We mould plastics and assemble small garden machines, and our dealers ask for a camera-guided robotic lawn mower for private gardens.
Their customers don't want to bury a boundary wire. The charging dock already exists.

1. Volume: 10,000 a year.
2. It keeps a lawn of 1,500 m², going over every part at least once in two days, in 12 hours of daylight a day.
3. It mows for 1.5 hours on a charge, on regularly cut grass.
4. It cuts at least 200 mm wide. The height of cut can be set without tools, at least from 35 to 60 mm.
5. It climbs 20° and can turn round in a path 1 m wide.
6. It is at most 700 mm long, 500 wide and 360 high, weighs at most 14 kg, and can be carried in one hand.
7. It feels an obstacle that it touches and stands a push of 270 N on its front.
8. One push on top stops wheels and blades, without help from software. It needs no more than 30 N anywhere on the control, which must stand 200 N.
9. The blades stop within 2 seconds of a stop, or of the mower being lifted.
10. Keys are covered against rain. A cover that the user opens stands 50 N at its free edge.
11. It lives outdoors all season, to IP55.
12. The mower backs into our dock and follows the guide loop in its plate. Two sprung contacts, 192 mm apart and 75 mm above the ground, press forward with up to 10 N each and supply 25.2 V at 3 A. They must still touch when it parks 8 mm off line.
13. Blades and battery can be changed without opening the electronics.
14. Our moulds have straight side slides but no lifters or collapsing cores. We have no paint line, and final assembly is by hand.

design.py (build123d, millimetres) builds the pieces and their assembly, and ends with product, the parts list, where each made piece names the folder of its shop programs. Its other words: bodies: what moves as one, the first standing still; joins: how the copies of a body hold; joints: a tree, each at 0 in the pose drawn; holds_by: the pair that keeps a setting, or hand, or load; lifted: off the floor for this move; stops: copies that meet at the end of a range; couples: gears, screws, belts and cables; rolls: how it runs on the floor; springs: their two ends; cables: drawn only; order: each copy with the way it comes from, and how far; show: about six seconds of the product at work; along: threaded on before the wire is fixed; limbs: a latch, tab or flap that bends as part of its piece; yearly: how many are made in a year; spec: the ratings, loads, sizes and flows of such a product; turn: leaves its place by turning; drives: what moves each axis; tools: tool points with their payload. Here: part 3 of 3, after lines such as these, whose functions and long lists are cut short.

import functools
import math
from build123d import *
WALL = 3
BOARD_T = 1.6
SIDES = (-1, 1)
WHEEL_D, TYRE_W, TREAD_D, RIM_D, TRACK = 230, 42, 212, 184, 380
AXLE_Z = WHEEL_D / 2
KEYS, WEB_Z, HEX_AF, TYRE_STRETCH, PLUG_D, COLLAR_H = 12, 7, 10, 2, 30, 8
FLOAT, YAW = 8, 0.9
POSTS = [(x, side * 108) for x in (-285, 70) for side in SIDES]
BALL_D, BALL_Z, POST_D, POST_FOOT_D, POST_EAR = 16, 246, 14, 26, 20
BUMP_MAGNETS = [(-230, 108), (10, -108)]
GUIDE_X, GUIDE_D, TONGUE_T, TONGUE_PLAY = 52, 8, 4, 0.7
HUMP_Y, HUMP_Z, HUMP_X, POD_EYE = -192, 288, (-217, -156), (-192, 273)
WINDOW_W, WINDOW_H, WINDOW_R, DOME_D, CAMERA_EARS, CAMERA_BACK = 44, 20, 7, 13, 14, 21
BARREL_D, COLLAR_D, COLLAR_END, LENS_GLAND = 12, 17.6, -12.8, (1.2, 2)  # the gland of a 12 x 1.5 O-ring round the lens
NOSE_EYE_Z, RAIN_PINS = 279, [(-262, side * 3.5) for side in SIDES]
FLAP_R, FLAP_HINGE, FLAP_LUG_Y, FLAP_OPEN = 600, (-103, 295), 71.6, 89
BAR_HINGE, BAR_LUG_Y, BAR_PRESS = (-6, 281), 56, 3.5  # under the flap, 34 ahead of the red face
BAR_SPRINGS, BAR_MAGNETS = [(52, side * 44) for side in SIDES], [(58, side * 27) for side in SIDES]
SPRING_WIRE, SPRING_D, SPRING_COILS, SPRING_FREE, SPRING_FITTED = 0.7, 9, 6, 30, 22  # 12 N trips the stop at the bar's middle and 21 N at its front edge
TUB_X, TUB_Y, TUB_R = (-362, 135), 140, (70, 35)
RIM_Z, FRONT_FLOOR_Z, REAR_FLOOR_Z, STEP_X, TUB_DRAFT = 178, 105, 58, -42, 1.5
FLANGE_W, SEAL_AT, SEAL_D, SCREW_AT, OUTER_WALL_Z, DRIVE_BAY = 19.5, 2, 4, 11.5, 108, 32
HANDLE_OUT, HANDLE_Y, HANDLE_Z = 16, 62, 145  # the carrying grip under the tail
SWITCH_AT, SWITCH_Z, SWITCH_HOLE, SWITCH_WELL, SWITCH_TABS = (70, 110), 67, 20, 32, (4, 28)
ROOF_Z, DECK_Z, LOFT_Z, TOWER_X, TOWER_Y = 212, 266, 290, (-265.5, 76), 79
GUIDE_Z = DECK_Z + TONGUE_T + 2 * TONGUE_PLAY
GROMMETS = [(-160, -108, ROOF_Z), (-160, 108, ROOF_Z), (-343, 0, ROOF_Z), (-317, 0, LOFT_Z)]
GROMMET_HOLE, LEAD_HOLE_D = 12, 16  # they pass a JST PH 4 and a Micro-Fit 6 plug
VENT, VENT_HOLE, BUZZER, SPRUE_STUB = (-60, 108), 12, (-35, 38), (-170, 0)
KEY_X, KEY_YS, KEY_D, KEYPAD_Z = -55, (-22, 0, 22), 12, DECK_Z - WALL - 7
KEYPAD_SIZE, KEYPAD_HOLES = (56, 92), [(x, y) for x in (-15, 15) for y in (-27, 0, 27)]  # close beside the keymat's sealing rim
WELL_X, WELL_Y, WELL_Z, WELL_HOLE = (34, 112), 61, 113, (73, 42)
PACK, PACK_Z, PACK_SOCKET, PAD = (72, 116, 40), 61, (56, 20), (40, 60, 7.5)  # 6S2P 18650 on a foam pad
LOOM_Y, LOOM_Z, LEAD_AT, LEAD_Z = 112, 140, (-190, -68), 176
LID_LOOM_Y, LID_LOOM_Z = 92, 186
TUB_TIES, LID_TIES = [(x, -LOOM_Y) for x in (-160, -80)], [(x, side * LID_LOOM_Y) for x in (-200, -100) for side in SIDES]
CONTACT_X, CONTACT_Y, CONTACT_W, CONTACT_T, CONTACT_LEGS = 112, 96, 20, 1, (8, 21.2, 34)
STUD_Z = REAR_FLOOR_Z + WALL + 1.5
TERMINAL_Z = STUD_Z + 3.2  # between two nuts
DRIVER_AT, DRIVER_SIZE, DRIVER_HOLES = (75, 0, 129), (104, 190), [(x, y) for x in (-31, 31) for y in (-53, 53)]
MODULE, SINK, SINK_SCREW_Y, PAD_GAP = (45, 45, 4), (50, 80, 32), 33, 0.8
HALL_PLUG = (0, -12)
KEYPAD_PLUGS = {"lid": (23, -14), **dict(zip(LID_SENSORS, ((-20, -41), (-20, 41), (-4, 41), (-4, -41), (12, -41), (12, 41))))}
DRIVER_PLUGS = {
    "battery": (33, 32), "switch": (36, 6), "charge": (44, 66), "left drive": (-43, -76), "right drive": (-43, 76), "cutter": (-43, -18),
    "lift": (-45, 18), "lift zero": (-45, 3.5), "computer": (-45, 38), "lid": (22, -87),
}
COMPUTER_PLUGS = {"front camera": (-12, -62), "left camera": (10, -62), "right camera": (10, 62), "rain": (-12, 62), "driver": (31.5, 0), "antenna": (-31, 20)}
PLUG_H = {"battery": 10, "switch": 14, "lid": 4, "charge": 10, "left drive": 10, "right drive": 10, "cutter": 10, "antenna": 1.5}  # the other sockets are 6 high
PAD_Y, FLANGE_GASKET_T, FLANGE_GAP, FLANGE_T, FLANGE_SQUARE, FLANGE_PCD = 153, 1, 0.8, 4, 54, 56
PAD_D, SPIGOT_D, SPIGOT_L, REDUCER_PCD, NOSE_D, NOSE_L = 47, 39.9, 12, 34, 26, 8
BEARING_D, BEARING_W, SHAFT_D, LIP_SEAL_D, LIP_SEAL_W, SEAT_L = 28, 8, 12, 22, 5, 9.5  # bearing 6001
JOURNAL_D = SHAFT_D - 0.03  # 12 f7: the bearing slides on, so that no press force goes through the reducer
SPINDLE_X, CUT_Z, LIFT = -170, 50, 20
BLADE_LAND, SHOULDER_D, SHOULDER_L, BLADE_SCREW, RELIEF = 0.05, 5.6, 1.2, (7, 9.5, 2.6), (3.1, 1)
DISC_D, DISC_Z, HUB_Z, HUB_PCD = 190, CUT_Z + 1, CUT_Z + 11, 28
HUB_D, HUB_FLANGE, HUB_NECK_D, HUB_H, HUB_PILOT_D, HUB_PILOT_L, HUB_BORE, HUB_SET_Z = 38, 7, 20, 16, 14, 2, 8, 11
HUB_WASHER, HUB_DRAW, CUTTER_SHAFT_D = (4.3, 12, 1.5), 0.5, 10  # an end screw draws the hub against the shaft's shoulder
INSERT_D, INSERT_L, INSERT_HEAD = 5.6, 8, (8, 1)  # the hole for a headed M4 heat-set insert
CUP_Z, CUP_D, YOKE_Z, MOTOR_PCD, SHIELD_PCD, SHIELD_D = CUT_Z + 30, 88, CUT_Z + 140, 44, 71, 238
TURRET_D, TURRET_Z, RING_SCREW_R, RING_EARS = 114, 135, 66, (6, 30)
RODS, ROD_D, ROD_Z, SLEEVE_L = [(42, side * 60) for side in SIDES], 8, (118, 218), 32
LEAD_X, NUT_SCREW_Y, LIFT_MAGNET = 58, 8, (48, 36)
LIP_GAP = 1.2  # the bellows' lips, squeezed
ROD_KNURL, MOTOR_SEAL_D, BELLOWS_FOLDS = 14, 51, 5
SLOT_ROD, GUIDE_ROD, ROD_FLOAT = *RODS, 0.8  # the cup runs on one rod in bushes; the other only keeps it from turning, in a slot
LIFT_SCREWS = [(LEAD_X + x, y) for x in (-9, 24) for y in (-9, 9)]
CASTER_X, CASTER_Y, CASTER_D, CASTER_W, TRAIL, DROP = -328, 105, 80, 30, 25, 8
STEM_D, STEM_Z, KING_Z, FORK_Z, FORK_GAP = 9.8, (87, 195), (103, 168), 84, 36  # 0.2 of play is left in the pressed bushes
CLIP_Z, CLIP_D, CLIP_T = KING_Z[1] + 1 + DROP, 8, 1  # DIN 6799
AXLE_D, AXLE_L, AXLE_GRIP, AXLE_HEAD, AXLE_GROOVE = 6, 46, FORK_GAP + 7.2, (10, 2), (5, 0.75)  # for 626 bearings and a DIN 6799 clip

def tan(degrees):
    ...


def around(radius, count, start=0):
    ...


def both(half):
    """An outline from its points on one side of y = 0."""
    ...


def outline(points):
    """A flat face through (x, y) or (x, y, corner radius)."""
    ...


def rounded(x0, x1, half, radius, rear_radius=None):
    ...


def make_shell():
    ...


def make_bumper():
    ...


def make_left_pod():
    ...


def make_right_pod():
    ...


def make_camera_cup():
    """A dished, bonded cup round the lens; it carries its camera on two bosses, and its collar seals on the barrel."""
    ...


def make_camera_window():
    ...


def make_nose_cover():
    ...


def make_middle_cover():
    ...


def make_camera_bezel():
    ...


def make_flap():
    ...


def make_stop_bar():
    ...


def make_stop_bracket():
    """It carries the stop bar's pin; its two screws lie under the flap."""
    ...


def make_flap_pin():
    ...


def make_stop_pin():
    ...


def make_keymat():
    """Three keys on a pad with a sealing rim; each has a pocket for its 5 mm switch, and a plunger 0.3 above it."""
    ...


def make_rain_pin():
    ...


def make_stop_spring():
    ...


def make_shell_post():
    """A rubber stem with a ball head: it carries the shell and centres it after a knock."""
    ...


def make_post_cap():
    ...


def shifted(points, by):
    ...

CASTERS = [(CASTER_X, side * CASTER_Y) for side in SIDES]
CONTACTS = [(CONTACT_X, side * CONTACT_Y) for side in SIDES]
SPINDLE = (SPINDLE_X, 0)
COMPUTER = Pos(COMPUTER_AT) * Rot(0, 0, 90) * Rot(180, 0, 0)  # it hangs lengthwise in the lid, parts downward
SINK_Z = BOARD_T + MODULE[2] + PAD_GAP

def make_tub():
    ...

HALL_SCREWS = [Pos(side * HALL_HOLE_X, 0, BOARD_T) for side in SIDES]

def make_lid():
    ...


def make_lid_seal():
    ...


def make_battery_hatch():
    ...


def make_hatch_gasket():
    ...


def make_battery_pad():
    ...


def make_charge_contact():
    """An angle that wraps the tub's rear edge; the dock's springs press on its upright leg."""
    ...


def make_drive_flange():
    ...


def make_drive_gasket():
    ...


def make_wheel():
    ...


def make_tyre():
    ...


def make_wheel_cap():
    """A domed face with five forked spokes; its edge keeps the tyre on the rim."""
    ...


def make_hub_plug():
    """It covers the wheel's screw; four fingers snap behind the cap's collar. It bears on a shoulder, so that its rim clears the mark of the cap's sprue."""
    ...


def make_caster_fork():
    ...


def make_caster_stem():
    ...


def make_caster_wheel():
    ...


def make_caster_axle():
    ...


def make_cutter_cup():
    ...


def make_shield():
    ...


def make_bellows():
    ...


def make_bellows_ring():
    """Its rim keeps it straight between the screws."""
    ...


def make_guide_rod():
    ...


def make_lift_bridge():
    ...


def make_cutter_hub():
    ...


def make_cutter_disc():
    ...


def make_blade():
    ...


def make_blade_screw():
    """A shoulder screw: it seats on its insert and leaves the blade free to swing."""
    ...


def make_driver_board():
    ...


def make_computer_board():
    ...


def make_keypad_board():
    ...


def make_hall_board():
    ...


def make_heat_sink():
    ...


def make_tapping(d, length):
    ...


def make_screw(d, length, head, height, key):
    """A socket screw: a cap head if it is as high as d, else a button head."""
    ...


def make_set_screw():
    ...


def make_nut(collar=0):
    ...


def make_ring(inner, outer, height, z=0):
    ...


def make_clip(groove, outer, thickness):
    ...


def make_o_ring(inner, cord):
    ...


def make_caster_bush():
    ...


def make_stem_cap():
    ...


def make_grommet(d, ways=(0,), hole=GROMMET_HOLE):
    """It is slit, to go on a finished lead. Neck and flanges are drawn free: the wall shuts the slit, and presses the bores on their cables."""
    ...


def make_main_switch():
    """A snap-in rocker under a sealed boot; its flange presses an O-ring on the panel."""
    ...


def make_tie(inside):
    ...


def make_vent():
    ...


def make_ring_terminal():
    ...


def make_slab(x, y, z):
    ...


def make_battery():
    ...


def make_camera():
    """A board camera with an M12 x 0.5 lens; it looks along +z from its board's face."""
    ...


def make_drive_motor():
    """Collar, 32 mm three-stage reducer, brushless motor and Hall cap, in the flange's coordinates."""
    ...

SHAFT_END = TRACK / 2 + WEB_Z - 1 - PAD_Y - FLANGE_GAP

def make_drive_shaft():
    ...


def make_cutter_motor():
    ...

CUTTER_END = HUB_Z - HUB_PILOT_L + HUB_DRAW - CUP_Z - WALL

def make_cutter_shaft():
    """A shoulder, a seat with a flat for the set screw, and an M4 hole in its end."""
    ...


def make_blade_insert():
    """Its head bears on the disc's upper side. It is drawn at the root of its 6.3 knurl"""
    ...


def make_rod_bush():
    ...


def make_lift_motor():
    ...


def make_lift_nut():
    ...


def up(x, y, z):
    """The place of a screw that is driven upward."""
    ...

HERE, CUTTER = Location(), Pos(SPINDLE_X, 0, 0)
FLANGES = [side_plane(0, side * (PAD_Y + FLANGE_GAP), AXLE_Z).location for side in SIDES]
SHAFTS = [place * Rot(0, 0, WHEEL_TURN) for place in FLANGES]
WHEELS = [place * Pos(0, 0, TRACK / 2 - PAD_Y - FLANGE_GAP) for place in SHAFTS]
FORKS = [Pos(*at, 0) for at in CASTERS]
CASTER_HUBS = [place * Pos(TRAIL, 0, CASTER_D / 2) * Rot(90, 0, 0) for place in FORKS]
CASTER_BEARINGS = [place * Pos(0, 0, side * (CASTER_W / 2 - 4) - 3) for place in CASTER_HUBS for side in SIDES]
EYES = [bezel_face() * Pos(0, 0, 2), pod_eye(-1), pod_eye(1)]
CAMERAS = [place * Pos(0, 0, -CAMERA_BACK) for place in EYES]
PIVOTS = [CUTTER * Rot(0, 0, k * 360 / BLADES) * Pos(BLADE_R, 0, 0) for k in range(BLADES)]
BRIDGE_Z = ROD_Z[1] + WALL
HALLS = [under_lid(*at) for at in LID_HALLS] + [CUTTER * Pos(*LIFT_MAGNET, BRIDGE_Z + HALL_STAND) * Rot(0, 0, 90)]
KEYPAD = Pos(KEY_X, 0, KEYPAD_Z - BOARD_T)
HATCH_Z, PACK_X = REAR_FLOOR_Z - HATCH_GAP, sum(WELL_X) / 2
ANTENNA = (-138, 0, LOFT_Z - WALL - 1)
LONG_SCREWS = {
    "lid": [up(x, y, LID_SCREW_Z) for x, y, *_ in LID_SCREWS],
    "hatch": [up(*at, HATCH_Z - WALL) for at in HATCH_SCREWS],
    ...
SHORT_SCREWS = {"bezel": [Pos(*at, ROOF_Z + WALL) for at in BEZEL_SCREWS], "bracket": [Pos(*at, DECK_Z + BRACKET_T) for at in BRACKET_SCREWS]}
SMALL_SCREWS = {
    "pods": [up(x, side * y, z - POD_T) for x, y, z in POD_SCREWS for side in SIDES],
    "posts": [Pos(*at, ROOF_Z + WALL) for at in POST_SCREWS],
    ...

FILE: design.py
TINY_SCREWS = {
    "halls": [place * spot for place in HALLS[:-1] for spot in HALL_SCREWS],
    "lift hall": [HALLS[-1] * spot for spot in HALL_SCREWS],
    "keypad": [KEYPAD * up(*at, 0) for at in KEYPAD_HOLES],
    **{eye: [place * up(side * CAMERA_EARS, 0, -BOARD_T) for side in SIDES] for eye, place in zip(("front", "left", "right"), CAMERAS)},
}
BUTTON_SCREWS = {
    "motor": [CUTTER * up(*at, CUP_Z) for at in around(MOTOR_PCD / 2, 4, 45)],
    "disc": [CUTTER * up(*at, HUB_Z - WALL) for at in around(HUB_PCD / 2, 3, 60)],
    "bridge": [CUTTER * Pos(*at, BRIDGE_Z) for at in RODS],
    "hub": [CUTTER * up(0, 0, HUB_Z - HUB_PILOT_L - HUB_WASHER[2])],
}
MAGNETS = {
    "shell": [Pos(*at, ROOF_Z + 3) for at in BUMP_MAGNETS],
    "bar": [Pos(*at, DECK_Z + 5) for at in BAR_MAGNETS],
    "lift": [CUTTER * Pos(*LIFT_MAGNET, YOKE_Z + 3)],
}


def spread(shape, places):
    places = [place for group in places.values() for place in group] if isinstance(places, dict) else places
    return [place * shape for place in places]


if __name__ == "__main__":
    assembly = Compound(children=[
        HERE * make_tub(),  # Tub-1
        HERE * make_lid(),  # Lid-1
        Pos(0, 0, RIM_Z - 3 + SEAL_D / 2) * make_lid_seal(),  # Lid seal-1
        HERE * make_shell(),  # Shell-1
        HERE * make_bumper(),  # Bumper-1
        HERE * make_left_pod(),  # Left pod-1
        HERE * make_right_pod(),  # Right pod-1
        *spread(make_shell_post(), [Pos(*at, ROOF_Z) for at in POSTS]),  # Shell post
        *spread(make_post_cap(), [Pos(*at, ROOF_Z) for at in POSTS]),  # Post cap
        Pos(GUIDE_X, 0, GUIDE_Z) * make_ring(4.3, 16, 1.2),  # Guide washer-1
        HERE * make_camera_bezel(),  # Camera bezel-1
        HERE * make_nose_cover(),  # Nose cover-1
        HERE * make_middle_cover(),  # Middle cover-1
        HERE * make_flap(),  # Flap-1
        Pos(FLAP_HINGE[0], 0, FLAP_HINGE[1]) * Rot(-90, 0, 0) * make_flap_pin(),  # Flap pin-1
        HERE * make_stop_bar(),  # Stop bar-1
        Pos(BAR_HINGE[0], 0, BAR_HINGE[1]) * Rot(-90, 0, 0) * make_stop_pin(),  # Stop pin-1
        Pos(0, 0, DECK_Z) * make_stop_bracket(),  # Stop bracket-1
        *spread(make_stop_spring(), [Pos(*at, DECK_Z) for at in BAR_SPRINGS]),  # Stop spring
        *spread(make_rain_pin(), [Pos(*at, 316) for at in RAIN_PINS]),  # Rain pin
        *spread(make_camera_cup(), EYES),  # Camera cup
        *spread(make_camera_window(), [place * Pos(0, 0, -3.8) for place in EYES]),  # Camera window
        *spread(make_camera(), CAMERAS),  # Camera
        *spread(make_o_ring(BARREL_D, 1.5), [place * Pos(0, 0, COLLAR_END + 1.1) for place in EYES]),  # Lens seal
        Pos(KEY_X, 0, KEYPAD_Z) * make_keymat(),  # Keymat-1
        KEYPAD * make_keypad_board(),  # Keypad board-1
        *spread(make_hall_board(), HALLS),  # Hall board
        Pos(DRIVER_AT) * make_driver_board(),  # Driver board-1
        COMPUTER * make_computer_board(),  # Computer board-1
        COMPUTER * Pos(0, 0, BOARD_T) * make_slab(*MODULE),  # Vision module-1
        COMPUTER * Pos(0, 0, SINK_Z - PAD_GAP) * make_slab(40, 40, 1),  # Thermal pad-1
        COMPUTER * Pos(0, 0, SINK_Z) * make_heat_sink(),  # Heat sink-1
        Pos(ANTENNA) * make_slab(14, 46, 1),  # Antenna-1
        up(*SWITCH_AT, SWITCH_Z) * make_main_switch(),  # Main switch-1
        Pos(*SWITCH_AT, SWITCH_Z - 0.575) * make_o_ring(SWITCH_HOLE, 1.5),  # Switch seal-1
        Pos(*VENT, ROOF_Z) * make_vent(),  # Vent-1
        Pos(*VENT, ROOF_Z + 0.575) * make_o_ring(VENT_HOLE, 1.5),  # Vent seal-1
        *spread(make_grommet(2.6), [Pos(at) for at in GROMMETS[:3]]),  # Grommet
        Pos(GROMMETS[3]) * make_grommet(1, SIDES),  # Rain grommet-1
        Pos(*WELL_HOLE, WELL_Z + WALL) * make_grommet(5.4, hole=LEAD_HOLE_D),  # Battery grommet-1
        Pos(*BUZZER, DECK_Z) * make_ring(0, 10, 0.3),  # Buzzer membrane-1
        *spread(make_tie(rounded(-1.85, 1.85, 8.85, 1.8)), [Pos(*at, z) for places, z in ((TUB_TIES, LOOM_Z - 4), (LID_TIES, LID_LOOM_Z + 1.5)) for at in places]),  # Loom tie
        Pos(*LEAD_AT, LEAD_Z - 8) * make_tie(outline(both([(-12.8, 1.3), (-2, 2.8), (2.8, 2.8, 2.7)]))),  # Lead tie-1
        Pos(PACK_X, 0, PACK_Z) * make_battery(),  # Battery-1
        Pos(PACK_X, 0, HATCH_Z) * make_battery_pad(),  # Battery pad-1
        Pos(0, 0, HATCH_Z) * make_battery_hatch(),  # Battery hatch-1
        Pos(0, 0, HATCH_Z) * make_hatch_gasket(),  # Hatch gasket-1
        *spread(make_o_ring(4, 2), [Pos(*at, REAR_FLOOR_Z + 0.75) for at in CONTACTS]),  # Contact seal
        *spread(make_charge_contact(), [Pos(*at, REAR_FLOOR_Z) for at in CONTACTS]),  # Charge contact
        *spread(make_screw(4, 16, 7.6, 2.2, 2.5), [up(*at, REAR_FLOOR_Z - CONTACT_T) for at in CONTACTS]),  # Contact screw
        *spread(make_nut(), [Pos(*at, STUD_Z) for at in CONTACTS]),  # Stud nut
        *spread(make_ring_terminal(), [Pos(*at, TERMINAL_Z) * Rot(0, 0, math.copysign(90, -at[1])) for at in CONTACTS]),  # Ring terminal
        *spread(make_nut(1.8), [Pos(*at, TERMINAL_Z + 0.8) for at in CONTACTS]),  # Contact nut
        *spread(make_drive_flange(), FLANGES),  # Drive flange
        *spread(make_drive_gasket(), [place * Pos(0, 0, -FLANGE_GASKET_T) for place in FLANGES]),  # Drive gasket
        *spread(make_drive_motor(), FLANGES),  # Drive motor
        *spread(make_drive_shaft(), SHAFTS),  # Drive shaft
        *spread(make_ring(17.7, BEARING_D, BEARING_W), [place * Pos(0, 0, SEAT_L - SPIGOT_L - BEARING_W) for place in FLANGES]),  # Drive bearing outer
        *spread(make_ring(SHAFT_D, 17.1, BEARING_W), [place * Pos(0, 0, SEAT_L - SPIGOT_L - BEARING_W) for place in FLANGES]),  # Drive bearing inner
        *spread(make_ring(JOURNAL_D, LIP_SEAL_D, LIP_SEAL_W), FLANGES),  # Lip seal
        *spread(make_screw(3, 20, 5.5, 3, 2.5), [place * Pos(*at, FLANGE_T) for place in FLANGES for at in around(REDUCER_PCD / 2, 4)]),  # Reducer screw
        *spread(make_wheel(), WHEELS),  # Wheel
        *spread(make_tyre(), WHEELS),  # Tyre
        *spread(make_wheel_cap(), WHEELS),  # Wheel cap
        *spread(make_hub_plug(), [place * Pos(0, 0, TYRE_W / 2 + 9) for place in WHEELS]),  # Hub plug
        *spread(make_ring(6.4, 12, 1.6), [place * Pos(0, 0, WEB_Z + 3) for place in WHEELS]),  # Wheel washer
        *spread(make_screw(6, 16, 10.5, 3.3, 4), [place * Pos(0, 0, WEB_Z + 4.6) for place in WHEELS]),  # Wheel screw
        *spread(make_caster_bush(), [place for at in CASTERS for place in (up(*at, KING_Z[0]), Pos(*at, KING_Z[1]))]),  # Caster bush
        *spread(make_caster_fork(), FORKS),  # Caster fork
        *spread(make_caster_stem(), FORKS),  # Caster stem
        *spread(make_clip(CLIP_D, 16, CLIP_T), [place * Pos(0, 0, CLIP_Z) for place in FORKS]),  # Stem clip
        *spread(make_ring(0, 6, 3), [place * Pos(0, 0, STEM_Z[1] - 3) for place in FORKS]),  # Stem magnet
        *spread(make_stem_cap(), [place * Pos(0, 0, KING_Z[1] - 9) for place in FORKS]),  # Stem cap
        *spread(make_caster_wheel(), CASTER_HUBS),  # Caster wheel
        *spread(make_ring(10.75, 19, 6), CASTER_BEARINGS),  # Caster bearing outer
        *spread(make_ring(6, 10.2, 6), CASTER_BEARINGS),  # Caster bearing inner
        *spread(make_ring(6.2, 10, 3.8), [place * Pos(0, 0, side * (CASTER_W / 2 + 0.9) - 1.9) for place in CASTER_HUBS for side in SIDES]),  # Caster spacer
        *spread(make_ring(6.2, 10, CASTER_W - 14, 7 - CASTER_W / 2), CASTER_HUBS),  # Caster sleeve
        *spread(make_caster_axle(), [place * Pos(0, 0, AXLE_GRIP / 2) for place in CASTER_HUBS]),  # Caster axle
        *spread(make_clip(5, 11, 0.7), [place * Pos(0, 0, -AXLE_GRIP / 2 - 0.7) for place in CASTER_HUBS]),  # Axle clip
        CUTTER * make_bellows(),  # Bellows-1
        CUTTER * Pos(0, 0, TURRET_Z + LIP_GAP) * make_bellows_ring(),  # Bellows ring-1
        *spread(make_guide_rod(), [CUTTER * Pos(*at, 0) for at in RODS]),  # Guide rod
        CUTTER * make_lift_bridge(),  # Lift bridge-1
        CUTTER * Pos(LEAD_X, 0, BRIDGE_Z) * make_lift_motor(),  # Lift motor-1
        CUTTER * Pos(LEAD_X, 0, BRIDGE_Z) * make_ring(0, 8, 80, -65.1),  # Lift screw-1
        *spread(make_screw(3, 8, 5.5, 3, 2.5), [CUTTER * up(*at, ROD_Z[1]) for at in LIFT_SCREWS]),  # Lift motor screw
        CUTTER * Pos(LEAD_X, 0, YOKE_Z) * make_lift_nut(),  # Lift nut-1
        CUTTER * make_cutter_cup(),  # Cutter cup-1
        *spread(make_rod_bush(), [CUTTER * up(*GUIDE_ROD, YOKE_Z - SLEEVE_L), CUTTER * Pos(*GUIDE_ROD, YOKE_Z)]),  # Rod bush
        CUTTER * Pos(0, 0, CUP_Z + WALL - 0.575) * make_o_ring(MOTOR_SEAL_D, 1.5),  # Motor seal-1
        CUTTER * Pos(0, 0, CUP_Z + WALL) * make_cutter_motor(),  # Cutter motor-1
        CUTTER * Pos(0, 0, CUP_Z + WALL) * make_cutter_shaft(),  # Cutter shaft-1
        CUTTER * make_shield(),  # Shield-1
        CUTTER * Pos(0, 0, HUB_Z) * make_cutter_hub(),  # Cutter hub-1
        CUTTER * Pos(HUB_BORE / 2 + 5.5, 0, HUB_Z + HUB_SET_Z) * Rot(0, 90, 0) * make_set_screw(),  # Hub set screw-1
        CUTTER * up(0, 0, HUB_Z - HUB_PILOT_L) * make_ring(*HUB_WASHER),  # Hub washer-1
        CUTTER * make_cutter_disc(),  # Cutter disc-1
        *spread(make_blade_insert(), [place * Pos(0, 0, DISC_Z) for place in PIVOTS]),  # Blade insert
        *spread(make_blade(), [place * Pos(0, 0, CUT_Z) for place in PIVOTS]),  # Blade
        *spread(make_blade_screw(), [place * up(0, 0, DISC_Z) for place in PIVOTS]),  # Blade screw
        *spread(make_ring(0, 10, 3), MAGNETS),  # Magnet
        *spread(make_ring(4, 9, 1, -1), LONG_SCREWS["covers"]),  # Sealing washer
        *spread(make_tapping(4, 16), LONG_SCREWS),  # Long screw
        *spread(make_tapping(4, 12), SHORT_SCREWS),  # Short screw
        *spread(make_tapping(2.9, 9.5), SMALL_SCREWS),  # Small screw
        *spread(make_tapping(2.2, 6.5), TINY_SCREWS),  # Tiny screw
        *spread(make_screw(4, 10, 7.6, 2.2, 2.5), BUTTON_SCREWS),  # Button screw
    ])


# ---------------------------------------------------------------- cables
def run(body, d, *points):
    """The stations of a cable along straight legs; each corner is rounded to 3.3 diameters."""
    points = [Vector(p) for p in points]
    ways = [(b - a).normalized() for a, b in zip(points, points[1:])]
    stations = [(points[0], ways[0])]
    for corner, before, after in zip(points[1:], ways, ways[1:]):
        reach = 3.3 * d * tan(before.get_angle(after) / 2)
        stations += [(corner - before * reach, before), (corner + after * reach, after)]
    return [[body, [round(v, 2) for v in at], [round(v, 3) for v in way]] for at, way in stations + [(points[-1], ways[-1])]]


def cable(d, *points, colour="black", moving=None):
    """A cable on the chassis; moving is (body, points) of a first run, from which it swings free to the chassis."""
    return {"d": d, "finish": f"{colour} rubber", "through": (run(moving[0], d, *moving[1]) if moving else []) + run("chassis", d, *points)}


def wires(colours, *points):
    """Single wires side by side, from plug to plug."""
    offsets = [Vector(0.9, 0.9, 0.4) * (k - (len(colours) - 1) / 2) for k in range(len(colours))]
    return [cable(1, *[Vector(p) + offset for p in points], colour=colour) for colour, offset in zip(colours, offsets)]


def bundle(cores, *points):
    """Wires (d, colour, offset across the first leg) that keep their places in the bundle round each corner."""
    points = [Vector(p) for p in points]
    ways = [(b - a).normalized() for a, b in zip(points, points[1:])]
    for d, colour, offset in cores:
        offset = Vector(offset)
        line = [points[0] + offset]
        for corner, before, after in zip(points[1:], ways, ways[1:] + ways[-1:]):
            mitre = offset - before * (offset.dot(after) / (1 + before.dot(after)))
            offset = mitre - after * mitre.dot(after)
            line.append(corner + mitre)
        yield cable(d, *line, colour=colour)


def down_to(name, z, pin=(0, 0)):
    """A cable's last corner, at the height z, and its plug on the driver board."""
    x, y = shifted([pin], shifted([DRIVER_PLUGS[name]], DRIVER_AT)[0])[0]
    return [(x, y, height) for height in (z, DRIVER_AT[2] + BOARD_T + PLUG_H.get(name, 6))]


def up_to(name, z, pin=0):
    """The same for a plug that hangs under the lid, on the keypad or the computer board."""
    place = KEYPAD * Pos(*KEYPAD_PLUGS[name], -3.5) if name in KEYPAD_PLUGS else COMPUTER * Pos(*COMPUTER_PLUGS[name], BOARD_T + PLUG_H.get(name, 6))
    x, y, mouth = place.position
    return [(x, y + pin, height) for height in (z, mouth)]


def out_of(place, at, way, length):
    """A cable's end on a placed part, and its first corner."""
    return [(place * Pos(Vector(at) + Vector(way) * k)).position for k in (0, length)]


def from_hall(n, length=11):
    return out_of(HALLS[n], (*HALL_PLUG, BOARD_T + 2), (0, -1, 0), length)


def from_camera(n):
    return out_of(CAMERAS[n], (0, 0, -BOARD_T - 3), (0, 0, -1), 14)


def along_lid(side, z, x0, x1):
    """Between the lid's tie posts."""
    return [(x, side * LID_LOOM_Y, z) for x in (x0, x1)]


HANDS, SENSOR = [(1, "left", -1), (2, "right", 1)], ("red", "yellow", "black")
DRIVE_CAP_Y = PAD_Y + FLANGE_GAP - SPIGOT_L - 106

# The battery lead lies in a loop on the pack, so that the pack comes out before it is unplugged.
BATTERY_LEAD = [(x, y, PACK_Z + PACK[2] + 3.5) for x, y in ((PACK_SOCKET[0], PACK_SOCKET[1] - 4), (PACK_SOCKET[0], -45), (WELL_HOLE[0], -45), WELL_HOLE)] + [(*WELL_HOLE, 172), *down_to("battery", 172)]
# Two 18 AWG wires a pole, 6.5 A each at the peak, and the thermistor's pair: one wire for each contact of the Micro-Fit 6
BATTERY_CORES = [(1.7, colour, (side * 0.9, 0, z)) for colour, z in (("red", 0.9), ("black", -0.9)) for side in SIDES] + [(1, "white", (side * 2.1, 0, 0)) for side in SIDES]

# Rails
#   FUSED  21.6 V (18 to 25.2), 13 A peak: the pack, through the battery lead and a 15 A fuse
#   VBAT   FUSED through the main switch under the tail; with that off no motor can be fed, from pack or dock, and the pack is not drained
#   VMOT   21.6 V, 12.5 A peak: VBAT through the power switch, which is shut only while the stop latch is set and the controller enables it; it rises in 4 ms
#   VAUX   0.6 A: VBAT through a switch that the power key shuts and the controller holds, or the dock, which so wakes a flat mower
#   +12V   30 mA from VAUX, for the cutter's gate drivers;  +5V  2 A from VAUX, for computer, cameras, logic and motor sensors;  +3V3  0.2 A from +5V, for controller, sensors and keypad
#   CHARGE 25.2 V 3 A from the two contacts, through a fuse, a switch, a diode and a shunt to FUSED. The controller reads dock voltage, current and thermistor,
#          and shuts the switch only from 0 to 45 C; a comparator opens it above that whatever the controller does
# Stop
#   The bar's magnets turn their south pole to the back of their sensors: 1.04 V at rest, 0.28 V pressed, 1.65 V without a magnet and 0 V without a lead.
#   A window comparator on each passes only 0.75 to 1.36 V; anything else clears the latch, and only the start key sets it again. The controller has no part in this.
#   With the latch clear VMOT is off, and the phases of both drives and the cutter are shorted by switches that VBAT and +12V keep on.
# Lift
#   A window comparator on each caster's sensor clears a second latch, which turns off the cutter's half bridges and shorts its phases. The controller has no part in this.
#   The drives stay on for a few seconds. If both sensors are back in their windows by then, the second latch is set again;
#   if not, a timer clears the stop latch too, and only the start key sets both again.
# Loads
#   drive motors   1.2 A, chopped at 1.8 A by a shunt and comparator each: a DRV8313 each, on VMOT; three phases and three Hall signals in one cable.
#                  The controller reads both shunts too, and takes a jump in either current as a touch
#   cutter motor   4.4 A, governed to 3000 rpm and chopped at 8.4 A likewise: three IR2104 half bridges on VMOT, the same cable
#   lift motor     0.15 A, 0.5 A peak: a DRV8871 on VMOT, with its encoder in the cable
#   Hall boards    analogue inputs of the controller: two for lifting, two for knocks and two for the stop bar, by way of the keypad board and the lid cable; one for the lift's zero
#   homing coils   two on the driver board's rear edge: they steer the mower backward along the guide loop in the dock's plate, until the contacts show its voltage
#   keypad         I2C of the controller, in the lid cable;  computer  +5V and a serial line;  cameras  USB of the computer;  rain pins and antenna  the computer
CABLES = [
    *bundle(BATTERY_CORES, *BATTERY_LEAD),
    *[cable(2.6, (x, SWITCH_AT[1], SWITCH_Z + SWITCH_TABS[1]), (x, SWITCH_AT[1], z), (x + 22, 30, z), *down_to("switch", z, (side * 2.85, 0)), colour="red")
      for side, x, z in zip(SIDES, (SWITCH_AT[0] - SWITCH_TABS[0], SWITCH_AT[0] + SWITCH_TABS[0]), (163, 160))],
    *[cable(2.2, (x, side * (CONTACT_Y + 16), TERMINAL_Z + 2), (x, side * 122, TERMINAL_Z + 2), (x, side * 122, 154), *down_to("charge", 154, (0, side * 2)), colour=colour)
      for (x, _), side, colour in zip(CONTACTS, SIDES, ("black", "red"))],
    *[cable(5, (0, side * DRIVE_CAP_Y, AXLE_Z), (0, side * 18, AXLE_Z), (0, side * 18, 174), *down_to(f"{hand} drive", 174)) for _, hand, side in HANDS],
    cable(5.5, (*LEAD_AT, 186), (*LEAD_AT, 122), (LEAD_AT[0], -LOOM_Y, 122), (STEP_X - 18, -LOOM_Y, 122), (-25, -LOOM_Y, 146), (10, -90, 162), *down_to("cutter", 162),
          moving=("cutter", [(LEAD_AT[0], 0, CUP_Z + WALL + 55), (LEAD_AT[0], 0, YOKE_Z)])),
    cable(3.5, (SPINDLE_X + LEAD_X + 62, 0, BRIDGE_Z + 13), (-30, 0, BRIDGE_Z + 13), (-30, 8, 186), *down_to("lift", 186)),
    *wires(SENSOR, *from_hall(6, 70), (-10, 30, 202), *down_to("lift zero", 200)),
    # Only the lid cable and the computer's cable cross the lid's joint. Each lies in a service loop that lets the lid rise 230, and is plugged in from the open tail.
    cable(5, *up_to("lid", 215)[::-1], (100, -14, 215), (100, -52, 205), (15, -52, 200), (15, -87, 190), *down_to("lid", 175), colour="grey"),
    cable(4, *up_to("driver", 236)[::-1], (-228, 66, 199), *along_lid(1, 199, -218, 0), (105, 85, 194), (105, 45, 190), *down_to("computer", 180), colour="grey"),
    # The other leads stay with the lid.
    *[wire for n, hand, side in HANDS for wire in wires(SENSOR, *from_hall(n - 1, 4), (-309, side * 101, 196), *along_lid(side, 193, -295, -75), *up_to(f"{hand} caster", 193))],
    *wires(SENSOR, *from_hall(2, 8), *along_lid(1, 204, -215, -59), *up_to("front knock", 200)),
    *wires(SENSOR, *from_hall(3), (-59, -65, 201), *up_to("rear knock", 205)),
    *[wire for n, hand, side in HANDS for wire in wires(SENSOR, *from_hall(3 + n), (45, side * 56, 238), *up_to(f"{hand} stop", 238))],
    cable(3, *from_camera(0), (*GROMMETS[2][:2], 240), (*GROMMETS[2][:2], 194), *up_to("front camera", 194)),
    *[cable(3, (*GROMMETS[n - 1][:2], ROOF_Z + 8), (*GROMMETS[n - 1][:2], 194), *along_lid(side, 196, -180, -250), (-250, side * 50, 196), (-250, side * 50, 245), bend, *up_to(f"{hand} camera", 245),
            moving=("shell", [*from_camera(n), (POD_EYE[0] - 8, side * 140, 256)])) for (n, hand, side), bend in zip(HANDS, ((-294, -35, 245), (-170, 45, 245)))],
    *[cable(1.2, (x, y, 304), (x, y, 299), (GROMMETS[3][0], y / 3.5, 299), (GROMMETS[3][0], y / 3.5, z), (-300, -33, z), (-170, -33, z), *up_to("rain", z, y / 3.5), colour="blue")
      for (x, y), z in zip(RAIN_PINS, (258, 256))],
    cable(1.2, (ANTENNA[0], -20, ANTENNA[2] - 0.7), (ANTENNA[0], -32, 283), (-150, -44, 272), (-205, -44, 266), *up_to("antenna", 266)),
]


# ---------------------------------------------------------------- product
def copies(piece, *numbers):
    return [f"{piece}-{n}" for n in numbers]


def by_use(piece, groups):
    """The names of a fastener's copies, for each of its uses."""
    numbers = iter(range(1, 1000))
    return {use: [f"{piece}-{next(numbers)}" for _ in places] for use, places in groups.items()}


def made(name, material, finish, **more):
    return {name: {"folder": name.lower().replace(" ", "_"), "material": material, "finish": finish, **more}}


def bought(name, what, finish=None, material=None, grams=None, **more):
    return {name: {"bought": what, **{k: v for k, v in dict(finish=finish, material=material, grams=grams).items() if v}, **more}}


def thread(male, d, pitch, start, end):
    return {"male": male, "d": d, "pitch": pitch, "from": list(start), "to": list(end)}


def put(names, way=None, travel=30, **more):
    return {"put": [names] if isinstance(names, str) else names, **({"from": list(way), "travel": travel} if way else {}), **more}


def group(name, *steps):
    return {"group": name, "steps": list(steps)}


long, small, tiny = by_use("Long screw", LONG_SCREWS), by_use("Small screw", SMALL_SCREWS), by_use("Tiny screw", TINY_SCREWS)
short, button, magnets = by_use("Short screw", SHORT_SCREWS), by_use("Button screw", BUTTON_SCREWS), by_use("Magnet", MAGNETS)
ties = by_use("Loom tie", {"Tub-1": TUB_TIES, "Lid-1": LID_TIES})
ties["Tub-1"].append("Lead tie-1")
ABOVE, BELOW, AHEAD = (0, 0, 1), (0, 0, -1), (-1, 0, 0)
BLACK, WHITE, GLOSS, INNER = "#262826 plastic", "#d6d8d8 plastic", "#0e0f10 plastic", "#2c2e30 plastic"
DRIVE_UNIT = "geared brushless motor 24 V 25 W with Hall sensors, three stages 169:1, 32 mm, 4.5 Nm, with mower collar and 12 mm wheel shaft"
CUTTER_UNIT = "brushless motor 57 mm 24 V 95 W 3600 rpm with Hall sensors, sealed bearings and a shouldered shaft with an M4 end hole"
SEALED_BEARING = "ball bearing 626-2RS, 6 x 19 x 6"
LIFT_UNIT = "geared DC motor 24 V 3 W, worm stage 50:1, with Hall encoder and Tr8x2 shaft"


def looks(place):
    return tuple(Plane(place).z_dir)


def drive_steps(n, hand, side):
    inside, outside = (0, -side, 0), (0, side, 0)
    return [
        group(f"{hand} drive", put([f"Drive motor-{n}", f"Drive shaft-{n}"]),
              group(f"{hand} flange", put(f"Drive flange-{n}"), put(f"Lip seal-{n}", inside), put([f"Drive bearing outer-{n}", f"Drive bearing inner-{n}"], inside), put(f"Drive gasket-{n}", inside)),
              put(f"@{hand} flange", outside, 60), put(copies("Reducer screw", *range(4 * n - 3, 4 * n + 1)), outside)),
        put(f"@{hand} drive", outside, 135), put(long[hand], outside),
    ]


def caster_steps(n, hand, side):
    return [
        group(f"{hand} caster wheel", put(f"Caster wheel-{n}"), put(f"Caster sleeve-{n}", (0, 1, 0)),
              *[step for k, way in ((2 * n - 1, (0, 1, 0)), (2 * n, (0, -1, 0))) for step in (put([f"Caster bearing outer-{k}", f"Caster bearing inner-{k}"], way, 12), put(f"Caster spacer-{k}", way, 12))]),
        # The fork is moulded over its stem, not slid onto it
        group(f"{hand} caster", put(f"Caster stem-{n}"), put(f"Caster fork-{n}", BELOW), put(f"Stem magnet-{n}", ABOVE), put(f"@{hand} caster wheel", BELOW, 60),
              put(f"Caster axle-{n}", (0, -1, 0), 55), put(f"Axle clip-{n}", AHEAD, 12)),
        put(f"@{hand} caster", BELOW, 100), put(f"Stem clip-{n}", path=[[-14, 0, 0], [0, 0, 30]]), put(f"Stem cap-{n}", ABOVE, 45),
    ]


def contact_steps(n, hand, _):
    return [
        group(f"{hand} contact", put(f"Charge contact-{n}"), put(f"Contact screw-{n}", BELOW), put(f"Contact seal-{n}", ABOVE)),
        put(f"@{hand} contact", BELOW, 40), *[put(f"{piece}-{n}", ABOVE, 120) for piece in ("Stud nut", "Ring terminal", "Contact nut")],
    ]


def wheel_steps(n, hand, side):
    inside, outside = (0, -side, 0), (0, side, 0)
    return [
        group(f"{hand} wheel", put(f"Wheel-{n}"), put(f"Tyre-{n}", outside, 50), put(f"Wheel cap-{n}", outside), put(small[hand], inside, 40)),
        put(f"@{hand} wheel", outside, 60), put(f"Wheel washer-{n}", outside), put(f"Wheel screw-{n}", outside, 40), put(f"Hub plug-{n}", outside),
    ]


def eye_steps(n, name):
    out = looks(EYES[n - 1])
    back = tuple(-v for v in out)
    return [group(f"{name} camera", put(f"Camera cup-{n}"), put(f"Camera window-{n}", out), put(f"Lens seal-{n}", back), put(f"Camera-{n}", back), put(tiny[name], back)), put(f"@{name} camera", out, 35)]


product = {
    "name": "Camera-guided robotic lawn mower",
    "yearly": 10000,
    "pieces": {
        **made("Tub", "ABS", INNER), **made("Lid", "ASA", BLACK), **made("Shell", "ASA", WHITE), **made("Bumper", "PP", BLACK),
        **made("Left pod", "PC-ABS", GLOSS), **made("Right pod", "PC-ABS", GLOSS), **made("Camera cup", "PC-ABS", GLOSS), **made("Camera window", "PC", "clear"),
        **made("Shell post", "rubber EPDM", "black rubber"), **made("Post cap", "PA6-GF30", INNER),
        **made("Camera bezel", "ASA", BLACK), **made("Nose cover", "ASA", BLACK), **made("Middle cover", "ASA", BLACK), **made("Flap", "ASA", BLACK),
        **made("Stop bar", "ASA", "#d42a20 plastic"), **made("Stop spring", "stainless steel 304", "stainless steel"), **made("Rain pin", "brass C260", "nickel"),
        **made("Stop bracket", "stainless steel 304", "stainless steel"), **made("Stop pin", "stainless steel 303", "stainless steel"), **made("Flap pin", "stainless steel 303", "stainless steel"),
        **made("Keymat", "silicone", "clear"), **made("Heat sink", "aluminium 6063-T6", "aluminium"),
        **made("Keypad board", "FR4", "green plastic"), **made("Hall board", "FR4", "green plastic"), **made("Driver board", "FR4", "green plastic"), **made("Computer board", "FR4", "green plastic"),
        **made("Battery hatch", "ABS", INNER), **made("Hatch gasket", "foam", "black foam"), **made("Battery pad", "foam", "grey foam"),
        **made("Charge contact", "brass C260", "nickel"), **made("Drive flange", "aluminium A380", "aluminium"), **made("Drive gasket", "rubber EPDM", "black rubber"),
        **made("Wheel", "PP-GF30", BLACK), **made("Tyre", "rubber EPDM", "black rubber"), **made("Wheel cap", "ASA", WHITE), **made("Hub plug", "ASA", WHITE),
        **made("Caster fork", "PA6-GF30", INNER), **made("Caster stem", "stainless steel 303", "stainless steel"), **made("Caster wheel", "PP", BLACK), **made("Caster axle", "stainless steel 304", "stainless steel"),
        **made("Bellows", "rubber EPDM", "black rubber"), **made("Bellows ring", "PA6-GF30", INNER), **made("Lift bridge", "PA6-GF30", INNER),
        **made("Guide rod", "stainless steel 303", "stainless steel", threads=[thread(False, 4, 0.7, (0, 0, ROD_Z[1]), (0, 0, ROD_Z[1] - 12))]),
        **made("Cutter cup", "PA6-GF30", INNER), **made("Shield", "PP-GF30", INNER), **made("Cutter hub", "aluminium 6061-T6", "aluminium"), **made("Cutter disc", "PA6-GF30", INNER),
        **made("Blade", "stainless steel 420", "stainless steel"), **made("Blade screw", "bolt steel 23MnB4", "zinc steel", threads=[thread(True, 4, 0.7, (0, 0, -RELIEF[1]), (0, 0, -BLADE_SCREW[0]))]),
        **bought("Drive motor", DRIVE_UNIT, "steel", "steel", 500, threads=[thread(False, 3, 0.5, (*at, -SPIGOT_L), (*at, -SPIGOT_L - 7)) for at in around(REDUCER_PCD / 2, 4)]),
        **bought("Drive shaft", DRIVE_UNIT, "steel", "steel", 60, threads=[thread(False, 6, 1, (0, 0, SHAFT_END), (0, 0, SHAFT_END - 14))]),
        **bought("Cutter motor", CUTTER_UNIT, "aluminium", "steel", 560, threads=[thread(False, 4, 0.7, (*at, 0), (*at, 8)) for at in around(MOTOR_PCD / 2, 4, 45)]),
        **bought("Cutter shaft", CUTTER_UNIT, "steel", "steel", 37, threads=[thread(False, 4, 0.7, (0, 0, CUTTER_END), (0, 0, CUTTER_END + 10))]),
        **bought("Lift motor", LIFT_UNIT, "steel", "steel", 150, threads=[thread(False, 3, 0.5, (x - LEAD_X, y, 0), (x - LEAD_X, y, 7)) for x, y in LIFT_SCREWS]),
        **bought("Lift screw", LIFT_UNIT, "stainless steel", "stainless steel", 28, threads=[thread(True, 8, 2, (0, 0, -4), (0, 0, -65.1))]),
        **bought("Lift nut", "flanged nut Tr8x2", "brass", "brass", 12, threads=[thread(False, 8, 2, (0, 0, 3.5), (0, 0, -11.5))]),
        **bought("Battery", "lithium-ion battery pack 6S2P 18650 of 3.5 Ah cells, 21.6 V 7 Ah 151 Wh, with protection board and thermistor", "blue plastic", "plastic", 680),
        **bought("Camera", "wide-angle 2 megapixel USB camera module 5 V 0.8 W with M12 lens, potted to IP67, with a sealed plug", "black plastic", "plastic", 9),
        **bought("Vision module", "eight-core vision computer module 5 V 5 W, 4 GB, with Wi-Fi and Bluetooth", "steel", "FR4", 16),
        **bought("Thermal pad", "self-adhesive acrylic thermal gap pad 40 x 40 x 1", "grey rubber", "rubber", 3), **bought("Antenna", "self-adhesive 2.4 GHz antenna 46 x 14", "black plastic", "FR4", 2),
        **bought("Vent", "snap-in membrane vent for a 12 mm hole, IP67", "black plastic", "PA6", 2), **bought("Buzzer membrane", "self-adhesive acoustic membrane 10 mm, IP67", "black plastic", "plastic", 0.1),
        **{name: piece for kind, hole, cables in (("Grommet", GROMMET_HOLE, "a 3 mm cable"), ("Rain grommet", GROMMET_HOLE, "two 1.2 mm wires"), ("Battery grommet", LEAD_HOLE_D, "a 5.5 mm loom"))
           for name, piece in bought(kind, f"slit sealing grommet for a {hole} mm hole in a 3 mm wall and {cables}", "black rubber", "rubber EPDM", 1).items()},
        **bought("Main switch", "round snap-in rocker switch 20 A 24 V DC under a sealed boot, IP67, for a 20 mm hole", "black plastic", "PA6", 9), **bought("Switch seal", "ORING 20x1.5"),
        **bought("Loom tie", "cable tie 2.5 x 100", "black plastic", "PA6", 0.3, flexible=True), **bought("Lead tie", "cable tie 2.5 x 100", "black plastic", "PA6", 0.3, flexible=True),
        **bought("Stem cap", "push-on end cap for 18 mm tube, 38 long", "black rubber", "rubber EPDM", 4),
        **bought("Lid seal", "silicone sealing cord 4 mm, 30 Shore A, spliced to a ring", "grey rubber", "silicone", 21), **bought("Lip seal", "shaft seal 12 x 22 x 5 NBR", "black rubber", "rubber NBR", 3),
        **bought("Caster bush", "flanged plain bush 10 x 12 x 17", "grey plastic", "acetal (POM)", 1), **bought("Rod bush", "oiled sintered bronze flanged bush 8 x 12 x 12, flange 16 x 2", "bronze", "sintered bronze", 6),
        **bought("Caster spacer", "nylon spacer 6.2 x 10 x 3.8", "white plastic", "PA6", 0.2), **bought("Caster sleeve", "nylon spacer 6.2 x 10 x 16", "white plastic", "PA6", 0.9),
        **bought("Guide washer", "wide washer 4.3 x 16 x 1.2", "stainless steel", "stainless steel", 2), **bought("Hub washer", "wide washer 4.3 x 12 x 1.5", "stainless steel", "stainless steel", 1),
        **bought("Ring terminal", "crimp ring terminal M4 for 1 mm2", "brass", "brass", 1),
        **bought("Contact screw", "brass button head screw M4 x 16", "brass", "brass", 2, threads=[thread(True, 4, 0.7, (0, 0, 0), (0, 0, -16))]),
        **bought("Drive bearing outer", "BEARING 6001"), **bought("Drive bearing inner", "BEARING 6001"),
        **bought("Caster bearing outer", SEALED_BEARING, "steel", "steel", 6), **bought("Caster bearing inner", SEALED_BEARING, "steel", "steel", 2),
        **bought("Sealing washer", "sealing washer 4 x 9 x 1 EPDM", "black rubber", "rubber EPDM", 0.1),
        **bought("Stem clip", "DIN6799 8"), **bought("Axle clip", "DIN6799 5", "stainless steel"), **bought("Stem magnet", "MAGNET 6x3"), **bought("Magnet", "MAGNET 10x3"),
        **bought("Long screw", "TAPPING 4x16"), **bought("Short screw", "TAPPING 4x12"), **bought("Small screw", "TAPPING 2.9x9.5"), **bought("Tiny screw", "TAPPING 2.2x6.5"),
        **bought("Stud nut", "ISO4032 M4"), **bought("Contact nut", "ISO10511 M4"), **bought("Contact seal", "ORING 4x2"), **bought("Motor seal", "ORING 51x1.5"), **bought("Vent seal", "ORING 12x1.5"),
        **bought("Lens seal", "ORING 12x1.5"),
        **bought("Blade insert", "headed brass heat-set insert M4, knurl 6.3 for a 5.6 hole, 8 long under the head", "brass", "brass", 1.3, threads=[thread(False, 4, 0.7, (0, 0, 0), (0, 0, INSERT_L + INSERT_HEAD[1]))]),
        # These machine screws, and the blade screws, carry a patch of thread lock
        **bought("Button screw", "ISO7380 M4x10", "zinc steel"), **bought("Reducer screw", "ISO4762 M3x20", "zinc steel"), **bought("Lift motor screw", "ISO4762 M3x8"), **bought("Hub set screw", "ISO4026 M4x6", "stainless steel"),
        **bought("Wheel screw", "ISO7380 M6x16", "zinc steel"), **bought("Wheel washer", "ISO7089 M6"),
    },
    "bodies": {
        "chassis": ["Tub-1", "Lid-1"],
        "shell": ["Shell-1", "Bumper-1", "Left pod-1", "Right pod-1", *copies("Camera cup", 2, 3), *copies("Camera window", 2, 3), *copies("Camera", 2, 3), *copies("Lens seal", 2, 3), *tiny["left"], *tiny["right"], *small["pods"], *long["bumper"], *magnets["shell"]],
        **{f"{hand} wheel": [f"{piece}-{n}" for piece in ("Drive shaft", "Drive bearing inner", "Wheel", "Tyre", "Wheel cap", "Hub plug", "Wheel washer", "Wheel screw")] + small[hand] for n, hand, _ in HANDS},
        "cutter": ["Cutter cup-1", "Cutter motor-1", "Motor seal-1", "Shield-1", "Lift nut-1", *copies("Rod bush", 1, 2), *button["motor"], *long["shield"], *small["nut"], *magnets["lift"]],
        "lift screw": ["Lift screw-1"],
        "disc": ["Cutter shaft-1", "Cutter hub-1", "Hub set screw-1", "Hub washer-1", *button["hub"], "Cutter disc-1", *button["disc"], *copies("Blade insert", 1, 2, 3), *copies("Blade screw", 1, 2, 3)],
        **{f"blade {n}": [f"Blade-{n}"] for n in (1, 2, 3)},
        **{f"{hand} caster": [f"{piece}-{n}" for piece in ("Caster fork", "Caster stem", "Stem clip", "Stem magnet", "Caster axle", "Axle clip", "Caster sleeve")]
           + copies("Caster bearing inner", 2 * n - 1, 2 * n) + copies("Caster spacer", 2 * n - 1, 2 * n) for n, hand, _ in HANDS},
        **{f"{hand} caster wheel": [f"Caster wheel-{n}", *copies("Caster bearing outer", 2 * n - 1, 2 * n)] for n, hand, _ in HANDS},
        "stop bar": ["Stop bar-1", "Stop pin-1", *magnets["bar"]],
        "flap": ["Flap-1", "Flap pin-1"],
    },
    "joins": [
        *[[name, "Tub-1", "press"] for name in copies("Caster bush", 1, 2, 3, 4) + copies("Guide rod", 1, 2)],
        *[[name, "Cutter cup-1", "press"] for name in copies("Rod bush", 1, 2)],
        *[[name, holder, "tie"] for holder, names in ties.items() for name in names],
        # The knurled inserts are melted in
        *[[name, "Cutter disc-1", "press"] for name in copies("Blade insert", 1, 2, 3)],
        *[[name, holder, "glue"] for use, holder in (("shell", "Shell-1"), ("bar", "Stop bar-1"), ("lift", "Cutter cup-1")) for name in magnets[use]],
        *[[f"Camera cup-{n}", holder, "glue"] for n, holder in enumerate(("Camera bezel-1", "Left pod-1", "Right pod-1"), 1)],
        *[[f"Camera window-{n}", f"Camera cup-{n}", "glue"] for n in (1, 2, 3)],
        *[[name, "Lid-1", "snap"] for name in copies("Grommet", 1, 2, 3) + ["Rain grommet-1", "Vent-1"]], ["Battery grommet-1", "Tub-1", "snap"], ["Main switch-1", "Tub-1", "snap"],
        *[[f"{a}-{n}", f"{b}-{n}", how] for n in (1, 2) for a, b, how in (
            ("Caster fork", "Caster stem", "overmould"), ("Stem magnet", "Caster stem", "glue"), ("Stem clip", "Caster stem", "snap"), ("Axle clip", "Caster axle", "snap"),
            ("Lip seal", "Drive flange", "press"), ("Drive bearing outer", "Drive flange", "press"), ("Hub plug", "Wheel cap", "snap"),
            ("Contact screw", "Charge contact", "solder"), ("Caster axle", "Caster fork", "press"))],
        # Anaerobic retaining compound, put on the shaft behind the seal's track, keeps each inner ring from creeping
        *[[f"Drive bearing inner-{n}", f"Drive shaft-{n}", "glue"] for n in (1, 2)],
        # Tyres and caps are stretched over their seats
        *[[f"Tyre-{n}", f"Wheel-{n}", "press"] for n in (1, 2)], *[[f"Stem cap-{n}", "Tub-1", "press"] for n in (1, 2)],
        # Sealant, not glue, shuts the holes of the reducers' screws
        *[[f"Reducer screw-{k}", f"Drive flange-{(k + 3) // 4}", "glue"] for k in range(1, 9)],
        *[[f"Caster bearing outer-{k}", f"Caster wheel-{(k + 1) // 2}", "press"] for k in (1, 2, 3, 4)],
        ["Flap pin-1", "Flap-1", "press"], ["Stop pin-1", "Stop bar-1", "press"], *[[f"Rain pin-{n}", "Nose cover-1", "glue"] for n in (1, 2)],
        ["Buzzer membrane-1", "Lid-1", "glue"], ["Antenna-1", "Lid-1", "glue"],
        ["Vision module-1", "Computer board-1", "solder"], ["Thermal pad-1", "Vision module-1", "glue"], ["Battery pad-1", "Battery hatch-1", "glue"],
    ],
    "joints": [
        *[{"name": f"{hand} drive", "type": "hinge", "on": "chassis", "moves": f"{hand} wheel", "at": [0, side * TRACK / 2, AXLE_Z], "axis": [0, -1, 0]} for _, hand, side in HANDS],
        {"name": "lift", "type": "slide", "on": "chassis", "moves": "cutter", "at": [SPINDLE_X + GUIDE_ROD[0], GUIDE_ROD[1], YOKE_Z - SLEEVE_L / 2], "axis": [0, 0, 1], "range": [-LIFT, LIFT]},
        {"name": "lift screw", "type": "hinge", "on": "chassis", "moves": "lift screw", "at": [SPINDLE_X + LEAD_X, 0, BRIDGE_Z], "axis": [0, 0, -1]},
        # The disc turns clockwise as seen from above, so that its drag tightens the hub's end screw
        {"name": "spindle", "type": "hinge", "on": "cutter", "moves": "disc", "at": [SPINDLE_X, 0, CUP_Z], "axis": [0, 0, -1]},
        *[{"name": f"blade {n}", "type": "hinge", "on": "disc", "moves": f"blade {n}", "at": [place.position.X, place.position.Y, CUT_Z], "axis": [0, 0, 1]} for n, place in enumerate(PIVOTS, 1)],
        *[{"name": f"{hand} swivel", "type": "turn-slide", "on": "chassis", "moves": f"{hand} caster", "at": [CASTER_X, side * CASTER_Y, KING_Z[0]], "axis": [0, 0, 1],
           "range": {"slide": [-DROP, 0]}, "lifted": True} for _, hand, side in HANDS],
        *[{"name": f"{hand} caster roll", "type": "hinge", "on": f"{hand} caster", "moves": f"{hand} caster wheel", "at": [CASTER_X + TRAIL, side * CASTER_Y, CASTER_D / 2], "axis": [0, -1, 0]} for _, hand, side in HANDS],
        # The shell sways on its rubber posts, and its tongue leaves it this slide and turn; it also dips a little
        {"name": "float", "type": "turn-slide", "on": "chassis", "moves": "shell", "at": [GUIDE_X, 0, (DECK_Z + GUIDE_Z) / 2], "axis": [1, 0, 0], "about": [0, 0, 1], "range": {"slide": [-FLOAT, FLOAT], "turn": [-YAW, YAW]}},
        {"name": "stop", "type": "hinge", "on": "chassis", "moves": "stop bar", "at": [BAR_HINGE[0], 0, BAR_HINGE[1]], "axis": [0, 1, 0], "range": [0, BAR_PRESS]},
        {"name": "flap", "type": "hinge", "on": "chassis", "moves": "flap", "at": [FLAP_HINGE[0], 0, FLAP_HINGE[1]], "axis": [0, -1, 0], "range": [0, FLAP_OPEN], "holds_by": "hand"},
    ],
    # A key sinks straight down on its rubber web
    "limbs": [{"name": f"{name} key", "of": "Keymat-1", "box": [[-5.7, y - 5.7, 5], [5.7, y + 5.7, 14]], "at": [KEY_X - 9.5, y, KEYPAD_Z + 6.3], "axis": [0, 1, 0], "range": [0, 5]}
              for name, y in zip(("start", "home", "power"), KEY_YS)],
    "couples": [{"follows": "lift screw", "drive": "lift", "ratio": 180, "between": ["Lift screw-1", "Lift nut-1"]}],
    "drives": [
        *[{"joint": f"{hand} drive", "by": [f"Drive motor-{n}", f"Drive shaft-{n}"], "rated": 4.5, "peak": 6.8, "speed": 200, "brake": False} for n, hand, _ in HANDS],
        {"joint": "spindle", "by": ["Cutter motor-1", "Cutter shaft-1"], "rated": 0.25, "peak": 0.47, "speed": 18000, "brake": False},
        {"joint": "lift", "by": ["Lift motor-1", "Lift screw-1"], "rated": 80, "peak": 200, "speed": 3, "brake": False},
    ],
    "tools": [{"on": "Cutter disc-1", "at": [SPINDLE_X, 0, CUT_Z], "payload_kg": 0}],
    "stops": [
        {"joint": "lift", "at": -LIFT, "between": ["Cutter cup-1", "Tub-1"]}, {"joint": "lift", "at": LIFT, "between": ["Cutter cup-1", "Lift bridge-1"]},
        {"joint": "stop", "at": 0, "between": ["Stop bar-1", "Lid-1"]}, {"joint": "stop", "at": BAR_PRESS, "between": ["Stop bar-1", "Lid-1"]},
        {"joint": "flap", "at": 0, "between": ["Flap-1", "Lid-1"]}, {"joint": "flap", "at": FLAP_OPEN, "between": ["Flap-1", "Middle cover-1"]},
    ],
    "springs": [
        *[{"copy": f"Stop spring-{n}", "from": ["chassis", [*at, DECK_Z]], "to": ["stop bar", [*at, DECK_Z + SPRING_FITTED]]} for n, at in enumerate(BAR_SPRINGS, 1)],
        # The posts centre the shell by bending, and the bellows only folds with the lift; both are rubber, not springs
        *[{"copy": f"Shell post-{n}", "from": ["chassis", [*at, ROOF_Z]], "to": ["shell", [*at, BALL_Z + BALL_D / 2]]} for n, at in enumerate(POSTS, 1)],
        {"copy": "Bellows-1", "from": ["chassis", [*SPINDLE, TURRET_Z + LIP_GAP]], "to": ["cutter", [*SPINDLE, CUP_Z - LIP_GAP]]},
    ],
    "rolls": {"along": [-1, 0, 0], "wheels": [[f"{hand} {joint}", f"{piece}-{n}"] for joint, piece in (("drive", "Tyre"), ("caster roll", "Caster wheel")) for n, hand, _ in HANDS]},
    "cables": CABLES,
    "order": [
        put("Tub-1"), put(copies("Caster bush", 1, 3), BELOW), put(copies("Caster bush", 2, 4), ABOVE), put(copies("Guide rod", 1, 2), ABOVE, 65), put("Battery grommet-1", ABOVE),
        group("switch", put("Main switch-1"), put("Switch seal-1", ABOVE, 35)), put("@switch", BELOW, 45),
        *[step for hand in HANDS for step in contact_steps(*hand)],
        *[step for hand in HANDS for step in drive_steps(*hand)],
        put("Bellows-1", ABOVE, 145), put("Bellows ring-1", ABOVE, 90), put(small["ring"], ABOVE, 90),
        group("cutter", put("Cutter cup-1"), put("Rod bush-1", BELOW), put("Rod bush-2", ABOVE), put("Motor seal-1", ABOVE, 115),
              put(["Cutter motor-1", "Cutter shaft-1"], ABOVE, 135), put(button["motor"], BELOW), put("Lift nut-1", ABOVE), put(small["nut"], ABOVE), put(magnets["lift"], ABOVE),
              group("lift", put("Lift bridge-1"), put(["Lift motor-1", "Lift screw-1"], ABOVE, 75), put(copies("Lift motor screw", 1, 2, 3, 4), BELOW), put("Hall board-7", ABOVE), put(tiny["lift hall"], ABOVE)),
              # The worm locks the lift screw, so the whole bridge is spun into the nut on the bench; cup and bridge then go onto the rods as one.
              put("@lift", ABOVE, 40, lead=2, at=[SPINDLE_X + LEAD_X, 0, YOKE_Z])),
        put("@cutter", ABOVE, 160), put(button["bridge"], ABOVE),
        *[step for hand in HANDS for step in caster_steps(*hand)],
        put("Driver board-1", ABOVE, 60), put(small["driver"], ABOVE, 60), put(ties["Tub-1"], in_place="tied"), put("Lid seal-1", ABOVE, 80),
        group("top", put("Lid-1"), put([*copies("Grommet", 1, 2, 3), "Rain grommet-1", "Vent seal-1", "Buzzer membrane-1"], ABOVE), put("Vent-1", ABOVE), put("Antenna-1", BELOW, 120),
              put("Keymat-1", BELOW, 100), put("Keypad board-1", BELOW, 100), put(tiny["keypad"], BELOW, 100), put(copies("Hall board", *range(1, 7)), BELOW, 100), put(tiny["halls"], BELOW, 100),
              group("computer", put("Computer board-1"), put("Vision module-1", BELOW)),
              put("@computer", BELOW, 120), put(small["computer"], BELOW, 120), put("Thermal pad-1", BELOW, 120), put("Heat sink-1", BELOW, 120), put(small["sink"], BELOW, 120),
              put(copies("Shell post", 1, 2, 3, 4), ABOVE), put(copies("Post cap", 1, 2, 3, 4), ABOVE, 50), put(small["posts"], ABOVE, 50),
              group("shell", put("Shell-1"), put(magnets["shell"], BELOW), put(["Left pod-1", "Right pod-1"], ABOVE, 60), put(small["pods"], BELOW),
                    *eye_steps(2, "left"), *eye_steps(3, "right"), put("Bumper-1", BELOW, 120), put(long["bumper"], BELOW)),
              put("@shell", ABOVE, 280), put("Guide washer-1", ABOVE), put(long["guide"], ABOVE),
              group("bezel", put("Camera bezel-1"), *eye_steps(1, "front")), put("@bezel", ABOVE, 90), put(short["bezel"], ABOVE, 110),
              put("Middle cover-1", ABOVE, 40), group("nose", put("Nose cover-1"), put(copies("Rain pin", 1, 2), ABOVE)), put("@nose", ABOVE, 110),
              put(copies("Sealing washer", *range(1, 9)), BELOW, 120), put(long["covers"], BELOW, 120), put(ties["Lid-1"], in_place="tied"),
              group("bar", put("Stop bar-1"), put(magnets["bar"], BELOW), put("Stop bracket-1", BELOW), put("Stop pin-1", (0, 1, 0), 125)),
              put(copies("Stop spring", 1, 2), ABOVE), put("@bar", ABOVE, 35), put(short["bracket"], ABOVE), put("Flap-1", ABOVE, 55), put("Flap pin-1", (0, 1, 0), 160)),
        put("@top", ABOVE, 230), put(long["lid"], BELOW, 130),
        put("Battery-1", BELOW, 60), group("hatch", put("Battery hatch-1"), put("Hatch gasket-1", ABOVE), put("Battery pad-1", ABOVE)), put("@hatch", BELOW), put(long["hatch"], BELOW),
        *[step for hand in HANDS for step in wheel_steps(*hand)],
        put("Cutter hub-1", BELOW), put("Hub washer-1", BELOW), put(button["hub"], BELOW), put("Hub set screw-1", path=[[17, 0, 0], [0, 0, -60]]), put("Shield-1", BELOW, 60), put(long["shield"], BELOW),
        group("disc", put("Cutter disc-1"), put(copies("Blade insert", 1, 2, 3), ABOVE), put(copies("Blade", 1, 2, 3), BELOW), put(copies("Blade screw", 1, 2, 3), BELOW)),
        put("@disc", BELOW, 40), put(button["disc"], BELOW),
    ],
    "show": [
        {"move": {"flap": 70}, "seconds": 0.5}, {"move": {"start key": 5}, "seconds": 0.2}, {"move": {"start key": 0, "flap": 0, "lift": -15}, "seconds": 0.7},
        {"move": {"roll": 600, "spindle": 3600}, "seconds": 2, "steady": True},
        {"move": {"float.slide": FLOAT, "spindle": 4140}, "seconds": 0.3, "steady": True},
        {"move": {"float.slide": 0, "roll": 300, "left swivel.turn": 180, "right swivel.turn": -180, "spindle": 6300}, "seconds": 1.2, "steady": True},
        {"move": {"stop": BAR_PRESS, "spindle": 6480}, "seconds": 0.4}, {"move": {"stop": 0, "lift": LIFT}, "seconds": 0.8},
    ],
    "spec": {"size": [610, 445, 319], "grams": 12000, "volts": 21.6, "watts": 75, "run_hours": 1.5, "ip": 55,
             "loads": [{"on": "Bumper-1", "newtons": 270, "way": [1, 0, 0], "at": [-425, 0, 100]}, {"joint": "stop", "newtons": 200}, {"joint": "flap", "newtons": 50},
                       {"on": "Tub-1", "newtons": 120, "way": [1, 0, 0], "at": [TUB_X[1] + FLANGE_W + HANDLE_OUT - 3, 0, HANDLE_Z + 15]},
                       *[{"joint": f"{hand} drive", "newton_metres": 6.8} for _, hand, _ in HANDS]]},
}
